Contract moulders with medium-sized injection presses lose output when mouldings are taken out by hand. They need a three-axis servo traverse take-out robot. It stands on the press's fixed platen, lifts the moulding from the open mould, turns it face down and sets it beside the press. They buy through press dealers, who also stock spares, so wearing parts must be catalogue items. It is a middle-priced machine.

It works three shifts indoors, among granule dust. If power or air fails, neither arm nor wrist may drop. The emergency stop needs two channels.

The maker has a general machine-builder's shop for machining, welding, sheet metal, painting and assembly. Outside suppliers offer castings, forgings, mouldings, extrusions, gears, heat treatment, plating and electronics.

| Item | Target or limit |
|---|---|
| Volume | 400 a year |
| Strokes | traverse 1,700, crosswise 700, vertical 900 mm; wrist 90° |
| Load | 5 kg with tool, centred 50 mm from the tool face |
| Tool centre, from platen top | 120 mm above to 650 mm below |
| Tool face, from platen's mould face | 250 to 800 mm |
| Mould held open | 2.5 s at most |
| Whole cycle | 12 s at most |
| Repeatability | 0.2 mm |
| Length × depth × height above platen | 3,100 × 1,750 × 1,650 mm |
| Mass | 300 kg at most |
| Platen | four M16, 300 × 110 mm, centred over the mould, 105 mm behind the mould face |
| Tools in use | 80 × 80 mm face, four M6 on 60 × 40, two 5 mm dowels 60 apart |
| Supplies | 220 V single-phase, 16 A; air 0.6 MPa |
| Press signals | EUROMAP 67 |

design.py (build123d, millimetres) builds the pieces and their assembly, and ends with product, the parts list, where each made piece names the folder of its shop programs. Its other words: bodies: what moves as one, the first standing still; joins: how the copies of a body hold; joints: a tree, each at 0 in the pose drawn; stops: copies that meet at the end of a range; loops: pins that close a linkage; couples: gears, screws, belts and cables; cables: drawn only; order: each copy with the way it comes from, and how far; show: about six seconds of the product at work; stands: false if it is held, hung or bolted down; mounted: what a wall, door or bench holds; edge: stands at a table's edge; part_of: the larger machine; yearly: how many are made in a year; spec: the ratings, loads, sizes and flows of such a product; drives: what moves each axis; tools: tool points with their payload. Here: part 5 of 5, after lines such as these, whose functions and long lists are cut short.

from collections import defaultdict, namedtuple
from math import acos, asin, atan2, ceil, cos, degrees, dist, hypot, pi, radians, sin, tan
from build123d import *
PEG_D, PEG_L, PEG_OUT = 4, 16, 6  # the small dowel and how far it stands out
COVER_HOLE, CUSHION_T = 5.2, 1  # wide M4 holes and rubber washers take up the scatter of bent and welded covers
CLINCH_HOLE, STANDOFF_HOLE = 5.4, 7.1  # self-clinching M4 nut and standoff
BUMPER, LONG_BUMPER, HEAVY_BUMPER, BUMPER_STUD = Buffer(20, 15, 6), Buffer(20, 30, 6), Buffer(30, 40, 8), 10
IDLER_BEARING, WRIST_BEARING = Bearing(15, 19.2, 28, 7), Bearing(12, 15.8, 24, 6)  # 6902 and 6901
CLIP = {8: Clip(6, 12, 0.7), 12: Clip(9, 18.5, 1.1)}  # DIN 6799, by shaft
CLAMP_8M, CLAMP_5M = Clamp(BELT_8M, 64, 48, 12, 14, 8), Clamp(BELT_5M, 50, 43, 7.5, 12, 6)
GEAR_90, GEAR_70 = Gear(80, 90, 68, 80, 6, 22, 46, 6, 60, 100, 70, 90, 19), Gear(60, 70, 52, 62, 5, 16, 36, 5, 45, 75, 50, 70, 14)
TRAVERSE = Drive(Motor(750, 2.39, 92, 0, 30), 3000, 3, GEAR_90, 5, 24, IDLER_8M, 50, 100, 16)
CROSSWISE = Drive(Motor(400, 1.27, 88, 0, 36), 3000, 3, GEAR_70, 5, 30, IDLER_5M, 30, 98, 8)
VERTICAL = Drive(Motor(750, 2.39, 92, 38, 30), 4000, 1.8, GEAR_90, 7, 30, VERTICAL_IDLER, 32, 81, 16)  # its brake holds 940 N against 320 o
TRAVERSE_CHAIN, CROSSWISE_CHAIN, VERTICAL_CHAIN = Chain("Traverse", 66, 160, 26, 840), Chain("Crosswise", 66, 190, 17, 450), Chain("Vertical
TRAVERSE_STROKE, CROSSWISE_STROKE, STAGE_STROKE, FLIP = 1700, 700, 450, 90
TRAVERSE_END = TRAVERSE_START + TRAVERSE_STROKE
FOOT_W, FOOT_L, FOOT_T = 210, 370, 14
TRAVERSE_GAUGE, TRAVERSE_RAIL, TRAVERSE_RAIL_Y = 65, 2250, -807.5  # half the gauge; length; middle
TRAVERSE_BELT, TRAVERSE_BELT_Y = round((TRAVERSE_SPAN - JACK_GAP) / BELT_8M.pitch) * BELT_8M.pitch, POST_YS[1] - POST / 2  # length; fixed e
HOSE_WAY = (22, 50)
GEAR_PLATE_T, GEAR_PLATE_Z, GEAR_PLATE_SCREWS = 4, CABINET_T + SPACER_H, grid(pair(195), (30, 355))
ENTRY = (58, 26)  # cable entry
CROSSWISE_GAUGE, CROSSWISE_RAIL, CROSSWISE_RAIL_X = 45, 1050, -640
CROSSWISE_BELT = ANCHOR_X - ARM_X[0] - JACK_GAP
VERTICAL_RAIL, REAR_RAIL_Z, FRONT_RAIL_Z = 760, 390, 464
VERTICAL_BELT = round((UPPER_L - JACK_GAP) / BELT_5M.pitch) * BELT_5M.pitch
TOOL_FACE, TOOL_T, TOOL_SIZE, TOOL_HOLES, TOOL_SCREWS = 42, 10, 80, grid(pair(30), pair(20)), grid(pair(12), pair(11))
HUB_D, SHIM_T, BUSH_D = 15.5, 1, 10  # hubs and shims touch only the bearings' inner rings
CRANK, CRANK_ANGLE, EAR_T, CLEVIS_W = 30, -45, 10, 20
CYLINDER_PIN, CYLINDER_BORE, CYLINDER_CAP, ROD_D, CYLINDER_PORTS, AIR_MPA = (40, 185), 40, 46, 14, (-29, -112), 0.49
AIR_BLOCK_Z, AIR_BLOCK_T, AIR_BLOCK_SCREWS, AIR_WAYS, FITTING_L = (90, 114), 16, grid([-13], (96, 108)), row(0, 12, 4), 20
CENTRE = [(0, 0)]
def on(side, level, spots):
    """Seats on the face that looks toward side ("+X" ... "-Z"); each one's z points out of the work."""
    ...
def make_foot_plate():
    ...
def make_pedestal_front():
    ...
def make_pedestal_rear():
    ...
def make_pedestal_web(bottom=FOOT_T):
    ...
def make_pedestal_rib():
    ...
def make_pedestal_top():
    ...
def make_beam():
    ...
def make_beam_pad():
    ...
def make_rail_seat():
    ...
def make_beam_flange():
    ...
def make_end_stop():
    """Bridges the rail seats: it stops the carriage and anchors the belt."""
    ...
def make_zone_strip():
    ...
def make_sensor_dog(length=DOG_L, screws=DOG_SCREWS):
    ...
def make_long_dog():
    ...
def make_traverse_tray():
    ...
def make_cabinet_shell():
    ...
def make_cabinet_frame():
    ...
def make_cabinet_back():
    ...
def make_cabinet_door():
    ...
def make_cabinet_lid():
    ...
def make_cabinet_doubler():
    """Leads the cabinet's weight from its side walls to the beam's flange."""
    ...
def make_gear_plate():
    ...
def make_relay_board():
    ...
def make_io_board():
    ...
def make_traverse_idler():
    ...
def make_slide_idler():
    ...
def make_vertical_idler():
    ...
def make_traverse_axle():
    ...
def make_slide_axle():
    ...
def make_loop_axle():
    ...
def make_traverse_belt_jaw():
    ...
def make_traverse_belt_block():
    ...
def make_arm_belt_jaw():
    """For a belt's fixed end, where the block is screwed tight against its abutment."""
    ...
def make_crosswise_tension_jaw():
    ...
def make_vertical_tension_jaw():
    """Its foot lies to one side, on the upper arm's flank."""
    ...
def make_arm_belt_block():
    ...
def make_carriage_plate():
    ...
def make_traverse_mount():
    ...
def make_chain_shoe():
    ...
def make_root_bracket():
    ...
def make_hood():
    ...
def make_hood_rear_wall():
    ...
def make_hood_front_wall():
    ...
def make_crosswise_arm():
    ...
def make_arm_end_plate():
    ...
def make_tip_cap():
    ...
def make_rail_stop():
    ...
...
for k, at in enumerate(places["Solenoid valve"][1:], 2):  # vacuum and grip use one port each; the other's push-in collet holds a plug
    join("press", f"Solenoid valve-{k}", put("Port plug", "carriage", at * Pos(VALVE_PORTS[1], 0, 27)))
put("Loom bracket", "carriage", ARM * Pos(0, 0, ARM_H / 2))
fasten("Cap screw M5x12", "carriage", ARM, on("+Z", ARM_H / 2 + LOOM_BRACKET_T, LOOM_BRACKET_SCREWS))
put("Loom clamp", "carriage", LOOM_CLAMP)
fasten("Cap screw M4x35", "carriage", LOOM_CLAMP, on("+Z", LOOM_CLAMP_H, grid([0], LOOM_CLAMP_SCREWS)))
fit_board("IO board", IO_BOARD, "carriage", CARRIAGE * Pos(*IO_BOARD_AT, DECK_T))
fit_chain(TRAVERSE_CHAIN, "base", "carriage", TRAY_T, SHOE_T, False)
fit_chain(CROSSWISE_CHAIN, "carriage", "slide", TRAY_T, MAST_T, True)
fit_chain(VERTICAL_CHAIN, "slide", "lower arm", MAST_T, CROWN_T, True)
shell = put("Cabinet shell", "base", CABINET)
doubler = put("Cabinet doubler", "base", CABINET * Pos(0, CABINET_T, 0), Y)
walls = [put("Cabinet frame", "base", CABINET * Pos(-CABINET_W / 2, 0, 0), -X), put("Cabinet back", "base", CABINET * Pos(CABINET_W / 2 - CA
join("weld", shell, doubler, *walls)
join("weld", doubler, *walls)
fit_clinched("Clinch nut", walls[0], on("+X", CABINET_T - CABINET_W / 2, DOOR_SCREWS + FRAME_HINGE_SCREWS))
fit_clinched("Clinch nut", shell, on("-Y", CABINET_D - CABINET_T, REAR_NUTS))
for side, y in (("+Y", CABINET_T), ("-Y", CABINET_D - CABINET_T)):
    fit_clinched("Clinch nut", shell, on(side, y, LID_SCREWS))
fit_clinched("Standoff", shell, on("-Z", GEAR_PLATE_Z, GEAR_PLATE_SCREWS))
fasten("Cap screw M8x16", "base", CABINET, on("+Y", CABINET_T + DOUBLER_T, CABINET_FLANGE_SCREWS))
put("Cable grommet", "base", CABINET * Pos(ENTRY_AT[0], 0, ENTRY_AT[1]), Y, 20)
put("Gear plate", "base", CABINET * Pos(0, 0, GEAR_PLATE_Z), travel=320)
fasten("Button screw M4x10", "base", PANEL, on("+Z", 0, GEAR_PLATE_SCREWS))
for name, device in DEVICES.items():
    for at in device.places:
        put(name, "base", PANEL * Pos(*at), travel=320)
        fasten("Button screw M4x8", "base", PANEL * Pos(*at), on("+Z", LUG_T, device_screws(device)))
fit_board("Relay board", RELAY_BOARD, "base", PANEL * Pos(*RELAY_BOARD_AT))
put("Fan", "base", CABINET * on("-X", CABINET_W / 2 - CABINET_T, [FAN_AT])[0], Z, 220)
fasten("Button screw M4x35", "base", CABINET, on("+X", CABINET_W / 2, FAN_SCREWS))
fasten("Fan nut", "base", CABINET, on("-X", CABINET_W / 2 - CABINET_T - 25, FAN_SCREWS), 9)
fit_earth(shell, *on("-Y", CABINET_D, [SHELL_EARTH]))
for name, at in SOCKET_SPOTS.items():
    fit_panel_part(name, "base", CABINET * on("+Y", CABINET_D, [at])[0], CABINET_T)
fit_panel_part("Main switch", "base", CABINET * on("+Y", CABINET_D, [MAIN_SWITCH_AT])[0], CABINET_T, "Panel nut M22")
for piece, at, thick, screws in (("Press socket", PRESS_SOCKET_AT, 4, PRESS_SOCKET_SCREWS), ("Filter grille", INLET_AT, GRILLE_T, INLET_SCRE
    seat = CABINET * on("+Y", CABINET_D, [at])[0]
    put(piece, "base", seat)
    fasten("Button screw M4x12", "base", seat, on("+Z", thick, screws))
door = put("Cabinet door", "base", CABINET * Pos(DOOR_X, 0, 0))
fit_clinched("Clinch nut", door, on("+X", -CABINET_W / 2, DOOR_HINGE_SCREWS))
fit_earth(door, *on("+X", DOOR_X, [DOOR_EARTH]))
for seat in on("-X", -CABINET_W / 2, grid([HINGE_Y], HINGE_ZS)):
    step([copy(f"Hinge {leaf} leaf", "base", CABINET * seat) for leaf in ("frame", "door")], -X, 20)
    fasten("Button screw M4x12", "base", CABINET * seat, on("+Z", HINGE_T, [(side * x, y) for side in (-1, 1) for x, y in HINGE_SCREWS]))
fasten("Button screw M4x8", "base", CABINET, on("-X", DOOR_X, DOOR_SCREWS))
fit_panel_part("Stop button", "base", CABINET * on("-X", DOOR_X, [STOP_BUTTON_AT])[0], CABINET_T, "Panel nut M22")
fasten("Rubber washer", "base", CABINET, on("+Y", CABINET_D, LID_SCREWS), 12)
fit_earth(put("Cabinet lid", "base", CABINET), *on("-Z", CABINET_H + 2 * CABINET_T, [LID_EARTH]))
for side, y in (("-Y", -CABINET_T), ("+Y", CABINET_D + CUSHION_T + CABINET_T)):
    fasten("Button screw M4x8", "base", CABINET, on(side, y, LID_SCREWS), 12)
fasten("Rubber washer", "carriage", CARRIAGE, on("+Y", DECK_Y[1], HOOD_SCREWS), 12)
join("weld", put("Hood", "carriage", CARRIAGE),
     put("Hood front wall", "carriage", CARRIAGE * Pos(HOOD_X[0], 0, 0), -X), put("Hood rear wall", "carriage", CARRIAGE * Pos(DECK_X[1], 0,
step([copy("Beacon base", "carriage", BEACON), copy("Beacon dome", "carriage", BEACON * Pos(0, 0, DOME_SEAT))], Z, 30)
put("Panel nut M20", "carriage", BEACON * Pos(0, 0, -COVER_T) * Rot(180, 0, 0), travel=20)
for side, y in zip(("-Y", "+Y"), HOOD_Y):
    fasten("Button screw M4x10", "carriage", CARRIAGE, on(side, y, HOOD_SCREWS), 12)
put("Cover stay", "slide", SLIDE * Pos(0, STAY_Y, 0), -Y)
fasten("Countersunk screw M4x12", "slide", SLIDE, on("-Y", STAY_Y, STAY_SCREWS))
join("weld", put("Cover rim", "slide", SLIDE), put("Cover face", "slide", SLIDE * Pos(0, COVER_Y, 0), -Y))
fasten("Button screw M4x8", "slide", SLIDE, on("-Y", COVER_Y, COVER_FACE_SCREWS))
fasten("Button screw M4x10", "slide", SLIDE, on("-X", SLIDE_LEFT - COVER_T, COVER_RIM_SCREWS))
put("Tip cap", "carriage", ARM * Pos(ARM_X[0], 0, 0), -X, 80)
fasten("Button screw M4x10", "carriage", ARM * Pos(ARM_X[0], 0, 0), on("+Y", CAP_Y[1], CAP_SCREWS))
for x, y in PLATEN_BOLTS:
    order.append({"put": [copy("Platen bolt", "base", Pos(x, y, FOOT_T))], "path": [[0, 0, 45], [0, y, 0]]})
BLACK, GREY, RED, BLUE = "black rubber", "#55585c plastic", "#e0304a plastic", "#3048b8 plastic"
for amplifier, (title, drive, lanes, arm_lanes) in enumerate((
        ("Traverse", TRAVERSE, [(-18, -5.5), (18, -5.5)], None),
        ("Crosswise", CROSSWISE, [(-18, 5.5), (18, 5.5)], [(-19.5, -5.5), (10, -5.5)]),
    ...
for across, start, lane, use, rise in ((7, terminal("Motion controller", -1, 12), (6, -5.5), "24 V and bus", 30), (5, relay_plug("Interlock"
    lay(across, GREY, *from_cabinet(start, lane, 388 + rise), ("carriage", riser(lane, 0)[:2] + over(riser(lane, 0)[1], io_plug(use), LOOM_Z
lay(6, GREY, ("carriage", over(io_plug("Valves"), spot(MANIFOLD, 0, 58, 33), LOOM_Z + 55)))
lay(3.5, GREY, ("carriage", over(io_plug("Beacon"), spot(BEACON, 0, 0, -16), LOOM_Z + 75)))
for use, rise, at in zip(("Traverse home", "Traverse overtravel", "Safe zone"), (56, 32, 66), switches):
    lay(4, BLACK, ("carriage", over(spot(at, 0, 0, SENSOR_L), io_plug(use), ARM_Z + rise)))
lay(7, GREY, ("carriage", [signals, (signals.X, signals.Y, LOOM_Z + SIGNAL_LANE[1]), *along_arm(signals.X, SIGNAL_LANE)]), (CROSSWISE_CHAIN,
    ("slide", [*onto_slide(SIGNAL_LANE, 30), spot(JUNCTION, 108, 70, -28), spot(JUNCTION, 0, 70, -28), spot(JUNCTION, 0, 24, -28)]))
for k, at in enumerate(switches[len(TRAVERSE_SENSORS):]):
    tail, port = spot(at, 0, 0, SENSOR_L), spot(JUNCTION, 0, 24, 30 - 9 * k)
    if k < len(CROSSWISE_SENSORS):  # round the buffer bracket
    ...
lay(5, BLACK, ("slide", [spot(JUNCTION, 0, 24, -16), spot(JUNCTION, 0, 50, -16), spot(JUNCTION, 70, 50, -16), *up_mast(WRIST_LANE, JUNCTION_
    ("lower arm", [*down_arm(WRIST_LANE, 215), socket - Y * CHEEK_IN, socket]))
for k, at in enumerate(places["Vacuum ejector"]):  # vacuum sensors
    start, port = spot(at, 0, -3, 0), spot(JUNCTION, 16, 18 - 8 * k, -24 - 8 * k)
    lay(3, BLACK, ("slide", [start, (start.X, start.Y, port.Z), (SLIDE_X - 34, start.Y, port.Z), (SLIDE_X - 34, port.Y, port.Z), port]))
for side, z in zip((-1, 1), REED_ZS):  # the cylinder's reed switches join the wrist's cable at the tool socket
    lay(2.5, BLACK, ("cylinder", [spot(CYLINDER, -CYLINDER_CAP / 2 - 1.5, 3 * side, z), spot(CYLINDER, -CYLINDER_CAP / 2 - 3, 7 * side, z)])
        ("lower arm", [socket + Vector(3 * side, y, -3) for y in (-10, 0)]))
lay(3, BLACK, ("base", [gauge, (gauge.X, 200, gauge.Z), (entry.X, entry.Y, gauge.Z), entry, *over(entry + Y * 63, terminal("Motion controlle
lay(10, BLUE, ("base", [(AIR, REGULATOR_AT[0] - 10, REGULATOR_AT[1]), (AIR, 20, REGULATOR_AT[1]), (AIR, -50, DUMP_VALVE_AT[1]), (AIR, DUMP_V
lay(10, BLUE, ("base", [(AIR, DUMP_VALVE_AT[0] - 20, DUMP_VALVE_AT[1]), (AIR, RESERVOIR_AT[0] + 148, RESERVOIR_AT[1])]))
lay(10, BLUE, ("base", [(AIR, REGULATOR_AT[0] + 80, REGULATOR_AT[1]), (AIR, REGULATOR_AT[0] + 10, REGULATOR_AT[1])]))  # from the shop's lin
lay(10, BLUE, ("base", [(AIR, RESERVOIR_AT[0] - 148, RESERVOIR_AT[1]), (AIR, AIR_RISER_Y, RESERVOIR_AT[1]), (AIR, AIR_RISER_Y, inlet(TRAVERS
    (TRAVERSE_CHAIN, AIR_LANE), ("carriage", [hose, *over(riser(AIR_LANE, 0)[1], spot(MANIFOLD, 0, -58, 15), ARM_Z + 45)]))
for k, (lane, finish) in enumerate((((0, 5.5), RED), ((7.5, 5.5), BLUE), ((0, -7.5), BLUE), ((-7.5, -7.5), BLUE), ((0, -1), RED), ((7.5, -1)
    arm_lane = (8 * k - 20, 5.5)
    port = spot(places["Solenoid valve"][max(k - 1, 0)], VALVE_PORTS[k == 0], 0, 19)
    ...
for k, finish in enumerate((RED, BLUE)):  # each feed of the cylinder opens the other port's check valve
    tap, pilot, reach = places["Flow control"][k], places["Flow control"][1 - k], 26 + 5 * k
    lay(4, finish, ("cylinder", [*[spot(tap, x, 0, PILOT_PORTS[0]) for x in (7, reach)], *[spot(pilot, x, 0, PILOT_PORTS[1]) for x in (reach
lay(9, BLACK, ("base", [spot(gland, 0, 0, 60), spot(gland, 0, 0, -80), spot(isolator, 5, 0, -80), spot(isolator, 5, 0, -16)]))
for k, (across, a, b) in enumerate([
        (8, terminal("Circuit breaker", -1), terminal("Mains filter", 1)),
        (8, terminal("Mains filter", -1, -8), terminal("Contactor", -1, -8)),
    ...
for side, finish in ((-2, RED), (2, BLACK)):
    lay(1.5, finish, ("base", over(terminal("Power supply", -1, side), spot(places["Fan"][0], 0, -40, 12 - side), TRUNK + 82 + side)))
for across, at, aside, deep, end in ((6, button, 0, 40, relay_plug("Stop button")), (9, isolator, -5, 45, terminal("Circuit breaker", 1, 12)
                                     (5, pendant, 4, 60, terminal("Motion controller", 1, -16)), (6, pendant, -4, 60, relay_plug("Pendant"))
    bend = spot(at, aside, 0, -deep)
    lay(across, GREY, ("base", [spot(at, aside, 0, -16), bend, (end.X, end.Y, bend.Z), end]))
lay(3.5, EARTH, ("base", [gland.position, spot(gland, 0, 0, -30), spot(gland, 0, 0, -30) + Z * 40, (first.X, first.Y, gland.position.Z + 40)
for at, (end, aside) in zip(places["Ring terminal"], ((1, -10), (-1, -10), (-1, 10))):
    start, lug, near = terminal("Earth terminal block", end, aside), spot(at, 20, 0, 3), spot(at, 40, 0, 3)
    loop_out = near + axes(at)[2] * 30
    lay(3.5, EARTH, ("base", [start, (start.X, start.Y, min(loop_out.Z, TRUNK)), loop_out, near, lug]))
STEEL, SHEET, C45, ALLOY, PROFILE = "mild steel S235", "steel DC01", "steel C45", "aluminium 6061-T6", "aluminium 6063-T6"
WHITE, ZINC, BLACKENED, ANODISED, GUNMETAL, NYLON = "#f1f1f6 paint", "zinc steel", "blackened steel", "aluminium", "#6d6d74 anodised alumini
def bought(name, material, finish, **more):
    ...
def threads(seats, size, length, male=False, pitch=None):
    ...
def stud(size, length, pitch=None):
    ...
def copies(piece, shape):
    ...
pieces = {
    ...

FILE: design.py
    "Power supply": bought("power supply 220 V to 24 V 4.5 A", ALLOY, ANODISED, grams=550),
    "Braking resistor": bought("braking resistor 40 ohm 200 W with thermal cut-out", ALLOY, ANODISED, grams=550),
    "Mains filter": bought("mains filter 250 V 16 A", ALLOY, ZINC, grams=200),
    "Circuit breaker": bought("circuit breaker, two poles, C16", "PC-ABS V0", "#e4e4e0 plastic", grams=220),
    "Contactor": bought("contactor 18 A with mirror contact, coil 24 V", "PC-ABS V0", GREY, grams=350),
    "Safety relay": bought("two-channel safety relay 24 V with monitored reset, instant and delayed contacts", "PC-ABS V0", "#e0c020 plastic", grams=350),
    "Earth terminal block": bought("protective-earth terminal block, 6 ways, bonded to its mounting plate", "PA6", "#8fb52a plastic", grams=80),
    "Fan": bought("fan 80 x 25, 24 V 2 W", "PBT-GF30 V0", NYLON, grams=90),
    "Filter grille": bought("filter grille 176 x 138 with G3 mat", "ABS V0", "#e4e4e0 plastic"),
    "Fan nut": {"bought": "ISO10511 M4"},
    "Earth stud": {"bought": "STUD M5x16"},
    "Ring terminal": bought("toothed ring terminal M5, 2.5 mm2", "copper", "nickel"),
    "Earth nut": {"bought": "ISO4032 M5"},
    "Mains gland": bought("cable gland M20x1.5", "PA6", NYLON, threads=stud(20, 16, 1.5)),
    "Panel nut M20": bought("panel lock nut M20x1.5", "brass C360", "nickel", threads=threads(on("+Z", 5, CENTRE), 20, 5, pitch=1.5)),
    "Pendant socket": bought("keyed panel socket M20, 19 pins", "brass C360", "nickel", threads=stud(20, 16, 1.5)),
    "Press socket": bought("bulkhead socket size 32 A, 50 pins, for EUROMAP 67", "aluminium A380", "#8a8d91 paint", grams=260),
    "Main switch": bought("lockable main switch 22 mm, two poles, 250 V 25 A", "PC V0", RED, threads=stud(22, 16, 1.5)),
    "Stop button": bought("emergency stop button 22 mm, four NC contacts", "PC V0", RED, threads=stud(22, 16, 1.5)),
    "Panel nut M22": bought("panel lock nut M22x1.5", "brass C360", "nickel", threads=threads(on("+Z", 5, CENTRE), 22, 5, pitch=1.5)),
    "Rubber washer": bought("rubber washer 4.3 x 12 x 1", "rubber EPDM", "black rubber"),
    "Hinge frame leaf": bought("cabinet hinge 40 x 40, cranked for a 2 mm door", "zinc", WHITE),
    "Hinge door leaf": bought("cabinet hinge 40 x 40, cranked for a 2 mm door", "zinc", WHITE),
    "Beacon base": bought("LED beacon 24 V 2 W", "ABS", "#f1f1f6 plastic", threads=stud(20, 16, 1.5) + threads(on("-Z", DOME_SEAT, CENTRE), DOME_THREAD, 8, True, 2)),
    "Beacon dome": bought("LED beacon 24 V 2 W", "PC", "#f5304a plastic", threads=threads(on("-Z", 0, CENTRE), DOME_THREAD, 8, pitch=2)),
    "Button screw M4x8": {"bought": "ISO7380 M4x8"},
    "Button screw M4x10": {"bought": "ISO7380 M4x10"},
    "Button screw M4x12": {"bought": "ISO7380 M4x12"},
    "Button screw M4x35": {"bought": "ISO7380 M4x35"},
    "Button screw M5x8": {"bought": "ISO7380 M5x8"},
    "Button screw M5x10": {"bought": "ISO7380 M5x10"},
    "Button screw M10x30": {"bought": "ISO7380 M10x30"},
    "Button screw M10x40": {"bought": "ISO7380 M10x40"},
    "Cap screw M3x6": {"bought": "ISO4762 M3x6"},
    "Cap screw M4x12": {"bought": "ISO4762 M4x12"},
    "Cap screw M4x20": {"bought": "ISO4762 M4x20"},
    "Cap screw M4x25": {"bought": "ISO4762 M4x25"},
    "Cap screw M4x35": {"bought": "ISO4762 M4x35"},
    "Cap screw M4x40": {"bought": "ISO4762 M4x40"},
    "Cap screw M5x10": {"bought": "ISO4762 M5x10"},
    "Cap screw M5x12": {"bought": "ISO4762 M5x12"},
    "Cap screw M5x16": {"bought": "ISO4762 M5x16"},
    "Cap screw M5x20": {"bought": "ISO4762 M5x20"},
    "Cap screw M5x25": {"bought": "ISO4762 M5x25"},
    "Cap screw M5x30": {"bought": "ISO4762 M5x30"},
    "Cap screw M5x45": {"bought": "ISO4762 M5x45"},
    "Cap screw M6x20": {"bought": "ISO4762 M6x20"},
    "Cap screw M6x25": {"bought": "ISO4762 M6x25"},
    "Cap screw M6x35": {"bought": "ISO4762 M6x35"},
    "Cap screw M6x50": {"bought": "ISO4762 M6x50"},
    "Cap screw M6x60": {"bought": "ISO4762 M6x60"},
    "Cap screw M8x16": {"bought": "ISO4762 M8x16"},
    "Cap screw M8x25": {"bought": "ISO4762 M8x25"},
    "Cap screw M8x30": {"bought": "ISO4762 M8x30"},
    "Cap screw M8x35": {"bought": "ISO4762 M8x35"},
    "Cap screw M8x40": {"bought": "ISO4762 M8x40"},
    "Cap screw M8x50": {"bought": "ISO4762 M8x50"},
    "Cap screw M10x35": {"bought": "ISO4762 M10x35"},
    "Cap screw M12x25": {"bought": "ISO4762 M12x25"},
    "Countersunk screw M4x12": {"bought": "ISO10642 M4x12"},
    "Countersunk screw M5x10": {"bought": "ISO10642 M5x10"},
    "Countersunk screw M5x16": {"bought": "ISO10642 M5x16"},
    "Set screw M6x8": {"bought": "ISO4026 M6x8"},
    "Set screw M6x10": {"bought": "ISO4026 M6x10"},
    "Stop screw M5x16": bought("stop screw M5x16 with urethane pad", "bolt steel 23MnB4", ZINC, threads=stud(5, 16)),
    "Stop pad": bought("stop screw M5x16 with urethane pad", "TPU", "black rubber"),
    "Platen bolt": bought("hexagon bolt M16, 10.9", "bolt steel 23MnB4", BLACKENED, grams=95, hosted=True, threads=stud(16, FOOT_T)),  # 40 long; the 26 inside the platen are left out
}

# ================================================================ one take-out cycle
STROKES = {"traverse": (TRAVERSE_CHAIN, 1, 100), "crosswise": (CROSSWISE_CHAIN, 1, 100), "vertical": (VERTICAL_CHAIN, -2, 25)}  # chain, its end's travel a millimetre, stride
MOULD_MIDDLE = round(WRIST.position.Y)
CYCLE = [("traverse", MOULD_MIDDLE, 0.2), ("crosswise", 400, 0.5), ("vertical", 350, 0.6), ("crosswise", 500, 0.3), ("crosswise", 400, 0.3), ("vertical", 0, 0.6), ("traverse", TRAVERSE_END, 1.3),
         ("crosswise", CROSSWISE_STROKE, 0.4), ("flip", FLIP, 0.4), ("vertical", STAGE_STROKE, 0.6), ("vertical", 0, 0.6), ("flip", 0, 0.4), ("traverse", 0, 1.2), ("crosswise", 0, 0.6)]
show, pose = [], defaultdict(int)
for name, goal, seconds in CYCLE:
    if name not in STROKES:
        show.append({"move": {name: goal}, "seconds": seconds})
        continue
    chain, rate, stride = STROKES[name]
    count = ceil(abs(goal - pose[name]) / stride)
    for k in range(1, count + 1):
        last, value = (pose[name] + (goal - pose[name]) * n / count for n in (k - 1, k))
        drawn, before, now = (chain_bends(chain, travel * rate) for travel in (0, last, value))
        settling = sorted(range(chain.links), key=lambda n: min(before[n], now[n]))[-3:]
        move = {name: value, **{link_name(chain, n): round(now[n] - drawn[n], 3) for n in range(chain.links) if n not in settling}}
        show.append({"move": move, "seconds": round(seconds / count, 3), "steady": True})
    pose[name] = goal

if __name__ == "__main__":
    assembly = Compound(children=[
        *copies("Foot plate", make_foot_plate()),  # Foot plate
        *copies("Pedestal web", make_pedestal_web()),  # Pedestal web
        *copies("Pedestal front", make_pedestal_front()),  # Pedestal front
        *copies("Pedestal rear", make_pedestal_rear()),  # Pedestal rear
        *copies("Pedestal rib", make_pedestal_rib()),  # Pedestal rib
        *copies("Pedestal top", make_pedestal_top()),  # Pedestal top
        *copies("Beam", make_beam()),  # Beam
        *copies("Beam pad", make_beam_pad()),  # Beam pad

        *copies("Rail seat", make_rail_seat()),  # Rail seat
        *copies("Beam flange", make_beam_flange()),  # Beam flange
        *copies("Sensor dog", make_sensor_dog()),  # Sensor dog
        *copies("Long dog", make_long_dog()),  # Long dog
        *copies("Zone strip", make_zone_strip()),  # Zone strip
        *copies("Traverse tray", make_traverse_tray()),  # Traverse tray
        *copies("End stop", make_end_stop()),  # End stop
        *copies("Traverse belt jaw", make_traverse_belt_jaw()),  # Traverse belt jaw
        *copies("Traverse belt block", make_traverse_belt_block()),  # Traverse belt block
        *copies("Carriage plate", make_carriage_plate()),  # Carriage plate
        *copies("Traverse mount", make_traverse_mount()),  # Traverse mount
        *copies("Traverse pulley", make_pulley(TRAVERSE)),  # Traverse pulley
        *copies("Traverse idler", make_traverse_idler()),  # Traverse idler
        *copies("Traverse axle", make_traverse_axle()),  # Traverse axle
        *copies("Chain shoe", make_chain_shoe()),  # Chain shoe
        *copies("Crosswise arm", make_crosswise_arm()),  # Crosswise arm
        *copies("Root bracket", make_root_bracket()),  # Root bracket
        *copies("Rail stop", make_rail_stop()),  # Rail stop
        *copies("Arm end plate", make_arm_end_plate()),  # Arm end plate
        *copies("Belt anchor", make_belt_anchor()),  # Belt anchor
        *copies("Crosswise tray", make_crosswise_tray()),  # Crosswise tray
        *copies("Slide plate", make_slide_plate()),  # Slide plate
        *copies("Vertical pulley", make_pulley(VERTICAL)),  # Vertical pulley
        *copies("Slide idler", make_slide_idler()),  # Slide idler
        *copies("Vertical idler", make_vertical_idler()),  # Vertical idler
        *copies("Slide axle", make_slide_axle()),  # Slide axle
        *copies("Crosswise mount", make_crosswise_mount()),  # Crosswise mount
        *copies("Mount bar", make_mount_bar()),  # Mount bar
        *copies("Crosswise pulley", make_pulley(CROSSWISE)),  # Crosswise pulley
        *copies("Loop anchor", make_loop_anchor()),  # Loop anchor
        *copies("Buffer bracket", make_buffer_bracket()),  # Buffer bracket
        *copies("Arm belt jaw", make_arm_belt_jaw()),  # Arm belt jaw
        *copies("Crosswise tension jaw", make_crosswise_tension_jaw()),  # Crosswise tension jaw
        *copies("Vertical tension jaw", make_vertical_tension_jaw()),  # Vertical tension jaw
        *copies("Arm belt block", make_arm_belt_block()),  # Arm belt block
        *copies("Upper arm", make_upper_arm()),  # Upper arm
        *copies("Take-up block", make_take_up_block()),  # Take-up block
        *copies("Drop stop", make_drop_stop()),  # Drop stop
        *copies("Catch block", make_catch_block()),  # Catch block
        *copies("Upper end plate", make_upper_end_plate()),  # Upper end plate
        *copies("Loop idler", make_loop_idler()),  # Loop idler
        *copies("Loop axle", make_loop_axle()),  # Loop axle
        *copies("Loop backing plate", make_loop_backing_plate()),  # Loop backing plate
        *copies("Switch bracket", make_switch_bracket()),  # Switch bracket
        *copies("Lower arm", make_lower_arm()),  # Lower arm
        *copies("Hose bar", make_hose_bar()),  # Hose bar
        *copies("Wrist plate", make_wrist_plate()),  # Wrist plate
        *copies("Wrist tie", make_wrist_tie()),  # Wrist tie
        *copies("Switch flag", make_switch_flag()),  # Switch flag
        *copies("Front cheek", make_front_cheek()),  # Front cheek
        *copies("Rear cheek", make_rear_cheek()),  # Rear cheek
        *copies("Flip block", make_flip_block()),  # Flip block
        *copies("Crank pin", make_crank_pin()),  # Crank pin
        *copies("Cylinder pin", make_cylinder_pin()),  # Cylinder pin
        *copies("Wrist pin", make_wrist_pin()),  # Wrist pin
        *copies("Tool plate", make_tool_plate()),  # Tool plate
        *copies("Loop jaw", make_loop_jaw()),  # Loop jaw
        *copies("Arm crown", make_arm_crown()),  # Arm crown
        *copies("Air block", make_air_block()),  # Air block
        *copies("Mast shelf", make_mast_shelf()),  # Mast shelf
        *copies("Mast", make_mast()),  # Mast
        *copies("Loom bracket", make_loom_bracket()),  # Loom bracket
        *copies("IO board", make_io_board()),  # IO board
        *copies("Cabinet shell", make_cabinet_shell()),  # Cabinet shell
        *copies("Cabinet doubler", make_cabinet_doubler()),  # Cabinet doubler
        *copies("Cabinet frame", make_cabinet_frame()),  # Cabinet frame
        *copies("Cabinet back", make_cabinet_back()),  # Cabinet back
        *copies("Gear plate", make_gear_plate()),  # Gear plate
        *copies("Relay board", make_relay_board()),  # Relay board
        *copies("Cabinet door", make_cabinet_door()),  # Cabinet door
        *copies("Cabinet lid", make_cabinet_lid()),  # Cabinet lid
        *copies("Hood", make_hood()),  # Hood
        *copies("Hood front wall", make_hood_front_wall()),  # Hood front wall
        *copies("Hood rear wall", make_hood_rear_wall()),  # Hood rear wall
        *copies("Cover stay", make_cover_stay()),  # Cover stay
        *copies("Cover rim", make_cover_rim()),  # Cover rim
        *copies("Cover face", make_cover_face()),  # Cover face
        *copies("Tip cap", make_tip_cap()),  # Tip cap
        *copies("Dowel", make_dowel(10, 24)),  # Dowel
        *copies("Small dowel", make_dowel(PEG_D, PEG_L)),  # Small dowel
        *copies("Air reservoir", make_reservoir()),  # Air reservoir
        *copies("Filter regulator", make_regulator()),  # Filter regulator
        *copies("Dump valve", make_dump_valve()),  # Dump valve
        *copies("Traverse rail", make_rail(TRAVERSE_RAIL)),  # Traverse rail
        *copies("Guide block", make_guide_block()),  # Guide block
        *copies("Hose grommet", make_grommet(HOSE_WAY)),  # Hose grommet
        *copies("Traverse belt", make_belt(CLAMP_8M, TRAVERSE_BELT)),  # Traverse belt
        *copies("Traverse belt wrap", make_belt_wrap(TRAVERSE)),  # Traverse belt wrap
        *copies("Lock nut M8", make_nut(8)),  # Lock nut M8
        *copies("Long bumper", make_bumper(LONG_BUMPER)),  # Long bumper
        *copies("Bumper", make_bumper(BUMPER)),  # Bumper
        *copies("Heavy bumper", make_bumper(HEAVY_BUMPER)),  # Heavy bumper
        *copies("Traverse reducer", make_reducer(GEAR_90)),  # Traverse reducer
        *copies("Traverse reducer input", make_reducer_input(GEAR_90)),  # Traverse reducer input
        *copies("Traverse reducer output", make_reducer_output(GEAR_90)),  # Traverse reducer output
        *copies("Key 6", make_key(GEAR_90)),  # Key 6
        *copies("Traverse motor", make_motor(TRAVERSE)),  # Traverse motor
        *copies("Traverse rotor", make_rotor(TRAVERSE)),  # Traverse rotor
        *copies("Idler bearing outer ring", make_bearing_ring(IDLER_BEARING, True)),  # Idler bearing outer ring
        *copies("Idler bearing inner ring", make_bearing_ring(IDLER_BEARING, False)),  # Idler bearing inner ring
        *copies("Proximity switch", make_sensor()),  # Proximity switch
        *copies("Switch nut", make_nut(12)),  # Switch nut
        *copies("Crosswise rail", make_rail(CROSSWISE_RAIL)),  # Crosswise rail
        *copies("Vertical reducer", make_reducer(GEAR_90)),  # Vertical reducer
        *copies("Vertical reducer input", make_reducer_input(GEAR_90)),  # Vertical reducer input
        *copies("Vertical reducer output", make_reducer_output(GEAR_90)),  # Vertical reducer output
        *copies("Vertical motor", make_motor(VERTICAL)),  # Vertical motor
        *copies("Vertical rotor", make_rotor(VERTICAL)),  # Vertical rotor
        *copies("Flanged screw M8x35", make_flanged_screw(8, 35)),  # Flanged screw M8x35
        *copies("Crosswise reducer", make_reducer(GEAR_70)),  # Crosswise reducer
        *copies("Crosswise reducer input", make_reducer_input(GEAR_70)),  # Crosswise reducer input
        *copies("Crosswise reducer output", make_reducer_output(GEAR_70)),  # Crosswise reducer output
        *copies("Key 5", make_key(GEAR_70)),  # Key 5
        *copies("Crosswise motor", make_motor(CROSSWISE)),  # Crosswise motor
        *copies("Crosswise rotor", make_rotor(CROSSWISE)),  # Crosswise rotor
        *copies("Flanged screw M8x30", make_flanged_screw(8, 30)),  # Flanged screw M8x30
        *copies("Flanged screw M5x20", make_flanged_screw(5, 20)),  # Flanged screw M5x20
        *copies("Flanged screw M6x20", make_flanged_screw(6, 20)),  # Flanged screw M6x20
        *copies("Crosswise belt", make_belt(CLAMP_5M, CROSSWISE_BELT)),  # Crosswise belt
        *copies("Crosswise belt wrap", make_belt_wrap(CROSSWISE)),  # Crosswise belt wrap
        *copies("Lock nut M6", make_nut(6)),  # Lock nut M6
        *copies("Vertical rail", make_rail(VERTICAL_RAIL)),  # Vertical rail
        *copies("Vertical belt", make_belt(CLAMP_5M, VERTICAL_BELT)),  # Vertical belt
        *copies("Vertical belt wrap", make_belt_wrap(VERTICAL)),  # Vertical belt wrap
        *copies("Loop belt", make_loop_belt()),  # Loop belt
        *copies("Wrist bearing outer ring", make_bearing_ring(WRIST_BEARING, True)),  # Wrist bearing outer ring
        *copies("Wrist bearing inner ring", make_bearing_ring(WRIST_BEARING, False)),  # Wrist bearing inner ring
        *copies("Lock nut M5", make_nut(5)),  # Lock nut M5
        *copies("Wrist cylinder", make_cylinder()),  # Wrist cylinder
        *copies("Piston rod", make_piston_rod()),  # Piston rod
        *copies("Clip 6", make_clip(CLIP[8])),  # Clip 6
        *copies("Clip 9", make_clip(CLIP[12])),  # Clip 9
        *copies("Bush", make_ring(BUSH_D, 8, EAR_T)),  # Bush
        *copies("Shim", make_ring(HUB_D, WRIST_BEARING.bore + 0.05, SHIM_T)),  # Shim
        *copies("Flow control", make_flow_control()),  # Flow control
        *copies("Hole plug", make_hole_plug()),  # Hole plug
        *copies("Tool socket", make_tool_socket()),  # Tool socket
        *copies("Air fitting", make_fitting()),  # Air fitting
        *copies("Vacuum ejector", make_ejector()),  # Vacuum ejector
        *copies("Junction box", make_junction_box()),  # Junction box
        *copies("Valve manifold", make_manifold()),  # Valve manifold
        *copies("Solenoid valve", make_valve()),  # Solenoid valve
        *copies("Port plug", make_port_plug()),  # Port plug
        *copies("Loom clamp", make_loom_clamp()),  # Loom clamp
        *copies("Spacer M3", make_spacer(3)),  # Spacer M3
        *copies("Traverse chain end", make_chain_link(TRAVERSE_CHAIN, True)),  # Traverse chain end
        *copies("Traverse chain link", make_chain_link(TRAVERSE_CHAIN)),  # Traverse chain link
        *copies("Traverse cable clamp", make_cable_clamp(TRAVERSE_CHAIN)),  # Traverse cable clamp
        *copies("Crosswise chain end", make_chain_link(CROSSWISE_CHAIN, True)),  # Crosswise chain end
        *copies("Crosswise chain link", make_chain_link(CROSSWISE_CHAIN)),  # Crosswise chain link
        *copies("Crosswise cable clamp", make_cable_clamp(CROSSWISE_CHAIN)),  # Crosswise cable clamp
        *copies("Vertical chain end", make_chain_link(VERTICAL_CHAIN, True)),  # Vertical chain end
        *copies("Vertical chain link", make_chain_link(VERTICAL_CHAIN)),  # Vertical chain link
        *copies("Vertical cable clamp", make_cable_clamp(VERTICAL_CHAIN)),  # Vertical cable clamp
        *copies("Clinch nut", make_clinch_nut()),  # Clinch nut
        *copies("Standoff", make_ring(STANDOFF_HOLE, 4, GEAR_PLATE_Z)),  # Standoff
        *copies("Cable grommet", make_grommet(ENTRY)),  # Cable grommet
        *copies("Servo amplifier", make_device("Servo amplifier")),  # Servo amplifier
        *copies("Motion controller", make_device("Motion controller")),  # Motion controller
        *copies("Power supply", make_device("Power supply")),  # Power supply
        *copies("Braking resistor", make_device("Braking resistor")),  # Braking resistor
        *copies("Mains filter", make_device("Mains filter")),  # Mains filter
        *copies("Circuit breaker", make_device("Circuit breaker")),  # Circuit breaker
        *copies("Contactor", make_device("Contactor")),  # Contactor
        *copies("Safety relay", make_device("Safety relay")),  # Safety relay
        *copies("Earth terminal block", make_device("Earth terminal block")),  # Earth terminal block
        *copies("Fan", make_fan()),  # Fan
        *copies("Filter grille", make_filter_grille()),  # Filter grille
        *copies("Fan nut", make_nylon_insert_nut()),  # Fan nut
        *copies("Earth stud", make_earth_stud()),  # Earth stud
        *copies("Ring terminal", make_ring_terminal()),  # Ring terminal
        *copies("Earth nut", make_nut(5, 8, 4.7)),  # Earth nut
        *copies("Mains gland", make_panel_part(GLAND_HEAD, bore=9)),  # Mains gland
        *copies("Panel nut M20", make_nut(20, 25, 5)),  # Panel nut M20
        *copies("Pendant socket", make_panel_part(SOCKET_HEAD)),  # Pendant socket
        *copies("Press socket", make_press_socket()),  # Press socket
        *copies("Main switch", make_main_switch()),  # Main switch
        *copies("Stop button", make_panel_part(STOP_HEAD, 22)),  # Stop button
        *copies("Panel nut M22", make_nut(22, 27, 5)),  # Panel nut M22
        *copies("Rubber washer", make_ring(12, 4.3, CUSHION_T)),  # Rubber washer
        *copies("Hinge frame leaf", make_hinge_leaf(1)),  # Hinge frame leaf
        *copies("Hinge door leaf", make_hinge_leaf(-1)),  # Hinge door leaf
        *copies("Beacon base", make_panel_part(BEACON_BASE)),  # Beacon base
        *copies("Beacon dome", make_beacon_dome()),  # Beacon dome
        *copies("Button screw M4x8", make_button_screw(4, 8)),  # Button screw M4x8
        *copies("Button screw M4x10", make_button_screw(4, 10)),  # Button screw M4x10
        *copies("Button screw M4x12", make_button_screw(4, 12)),  # Button screw M4x12
        *copies("Button screw M4x35", make_button_screw(4, 35)),  # Button screw M4x35
        *copies("Button screw M5x8", make_button_screw(5, 8)),  # Button screw M5x8
        *copies("Button screw M5x10", make_button_screw(5, 10)),  # Button screw M5x10
        *copies("Button screw M10x30", make_button_screw(10, 30)),  # Button screw M10x30
        *copies("Button screw M10x40", make_button_screw(10, 40)),  # Button screw M10x40
        *copies("Cap screw M3x6", make_cap_screw(3, 6)),  # Cap screw M3x6
        *copies("Cap screw M4x12", make_cap_screw(4, 12)),  # Cap screw M4x12
        *copies("Cap screw M4x20", make_cap_screw(4, 20)),  # Cap screw M4x20
        *copies("Cap screw M4x25", make_cap_screw(4, 25)),  # Cap screw M4x25
        *copies("Cap screw M4x35", make_cap_screw(4, 35)),  # Cap screw M4x35
        *copies("Cap screw M4x40", make_cap_screw(4, 40)),  # Cap screw M4x40
        *copies("Cap screw M5x10", make_cap_screw(5, 10)),  # Cap screw M5x10
        *copies("Cap screw M5x12", make_cap_screw(5, 12)),  # Cap screw M5x12
        *copies("Cap screw M5x16", make_cap_screw(5, 16)),  # Cap screw M5x16
        *copies("Cap screw M5x20", make_cap_screw(5, 20)),  # Cap screw M5x20
        *copies("Cap screw M5x25", make_cap_screw(5, 25)),  # Cap screw M5x25
        *copies("Cap screw M5x30", make_cap_screw(5, 30)),  # Cap screw M5x30
        *copies("Cap screw M5x45", make_cap_screw(5, 45)),  # Cap screw M5x45
        *copies("Cap screw M6x20", make_cap_screw(6, 20)),  # Cap screw M6x20
        *copies("Cap screw M6x25", make_cap_screw(6, 25)),  # Cap screw M6x25
        *copies("Cap screw M6x35", make_cap_screw(6, 35)),  # Cap screw M6x35
        *copies("Cap screw M6x50", make_cap_screw(6, 50)),  # Cap screw M6x50
        *copies("Cap screw M6x60", make_cap_screw(6, 60)),  # Cap screw M6x60
        *copies("Cap screw M8x16", make_cap_screw(8, 16)),  # Cap screw M8x16
        *copies("Cap screw M8x25", make_cap_screw(8, 25)),  # Cap screw M8x25
        *copies("Cap screw M8x30", make_cap_screw(8, 30)),  # Cap screw M8x30
        *copies("Cap screw M8x35", make_cap_screw(8, 35)),  # Cap screw M8x35
        *copies("Cap screw M8x40", make_cap_screw(8, 40)),  # Cap screw M8x40
        *copies("Cap screw M8x50", make_cap_screw(8, 50)),  # Cap screw M8x50
        *copies("Cap screw M10x35", make_cap_screw(10, 35)),  # Cap screw M10x35
        *copies("Cap screw M12x25", make_cap_screw(12, 25)),  # Cap screw M12x25
        *copies("Countersunk screw M4x12", make_countersunk_screw(4, 12)),  # Countersunk screw M4x12
        *copies("Countersunk screw M5x10", make_countersunk_screw(5, 10)),  # Countersunk screw M5x10
        *copies("Countersunk screw M5x16", make_countersunk_screw(5, 16)),  # Countersunk screw M5x16
        *copies("Set screw M6x8", make_set_screw(6, 8)),  # Set screw M6x8
        *copies("Set screw M6x10", make_set_screw(6, 10)),  # Set screw M6x10
        *copies("Stop screw M5x16", make_hexagon_screw(5, 16)),  # Stop screw M5x16
        *copies("Stop pad", make_stop_pad()),  # Stop pad
        *copies("Platen bolt", make_hexagon_screw(16, FOOT_T)),  # Platen bolt
    ])

product = {
    "name": "Three-axis servo traverse take-out robot",
    "yearly": 400,
    "part_of": "injection moulding machine",
    "stands": False,
    "mounted": ["Foot plate-1"],
    "edge": [-1, 0, FOOT_W / 2],  # the platen ends here, and the mould opens below
    "pieces": pieces,

    "bodies": dict(bodies),
    "joins": joins,
    "joints": joints,
    "loops": loops,
    "couples": couples,
    "stops": [{"joint": "flip", "at": 0, "between": ["Tool plate-1", "Stop pad-1"]}, {"joint": "flip", "at": FLIP, "between": ["Tool plate-1", "Stop pad-2"]}],
    "drives": drives,
    "tools": [{"on": "Tool plate-1", "at": listed(spot(WRIST, -TOOL_FACE, 0, 0)), "payload_kg": 5}],
    # 220 V, 9.5 A: gland > main switch > C16 breaker > filter > two contactors in series > three amplifiers (5 A, 15 A peak); filter > 24 V supply.
    # The amplifiers share one DC bus, so the 200 W resistor takes the braking of all three; without power each shorts its motor as a dynamic brake.
    # 24 V, 4.5 A: controller, relay board with the safety relay, fan and, in the bus cable, the carriage's IO board (1.5 A), which makes its own 5 V.
    # Each motor: its amplifier, by an 8 mm cable of 4 x 1 mm2; each encoder: the same amplifier, by a 6 mm screened cable.
    # Brake (24 V, 0.5 A): relay board > vertical amplifier's terminals > a pair in that motor's cable. It closes without power.
    # Stop chain, two channels: safety relay > cabinet button > pendant's button > press's button > press's gate, or the pendant's enabling switch when keyed to teach.
    # When it opens, the valves' coils lose their supply at once and the controller brakes all axes; 0.3 s later both contactors drop and the brake closes.
    # The pendant's reset counts only while the mirror contacts show that both contactors have dropped.
    # IO board: ten valve coils and the beacon; three traverse switches direct; by the junction box five slide switches, two vacuum sensors and the wrist's cable with two reed switches.
    # Press, EUROMAP 67: relay contacts > press socket. The arm-up and safe-zone switches feed a force-guided relay each through the interlock cable;
    # "mould area free" needs one of these closed, whatever the controller says. The pendant's data and the regulator's pressure sensor: to the controller.
    # Earth: mains cable > terminal block on the gear plate > studs on box, door and lid; each motor by the fourth core of its cable.
    # Each cable is drawn as one sheath from unit to unit; its cores, and the brake's pair, are not
    "cables": cables,
    "order": order,
    "show": show,
    "spec": {"grams": 260000, "volts": 220, "watts": 1900,
             # the grip air's way through the wrist's block; upstream it runs in bought tubes and valves
             "flows": [{"of": "air", "bar": 10 * AIR_MPA, "bore": 2.5, "in": listed(spot(AIR_BLOCK, x, 0, AIR_BLOCK_Z[1] + 8)), "out": listed(spot(AIR_BLOCK, x, 0, AIR_BLOCK_Z[0] - 8))} for x in AIR_WAYS[2:]]},
}
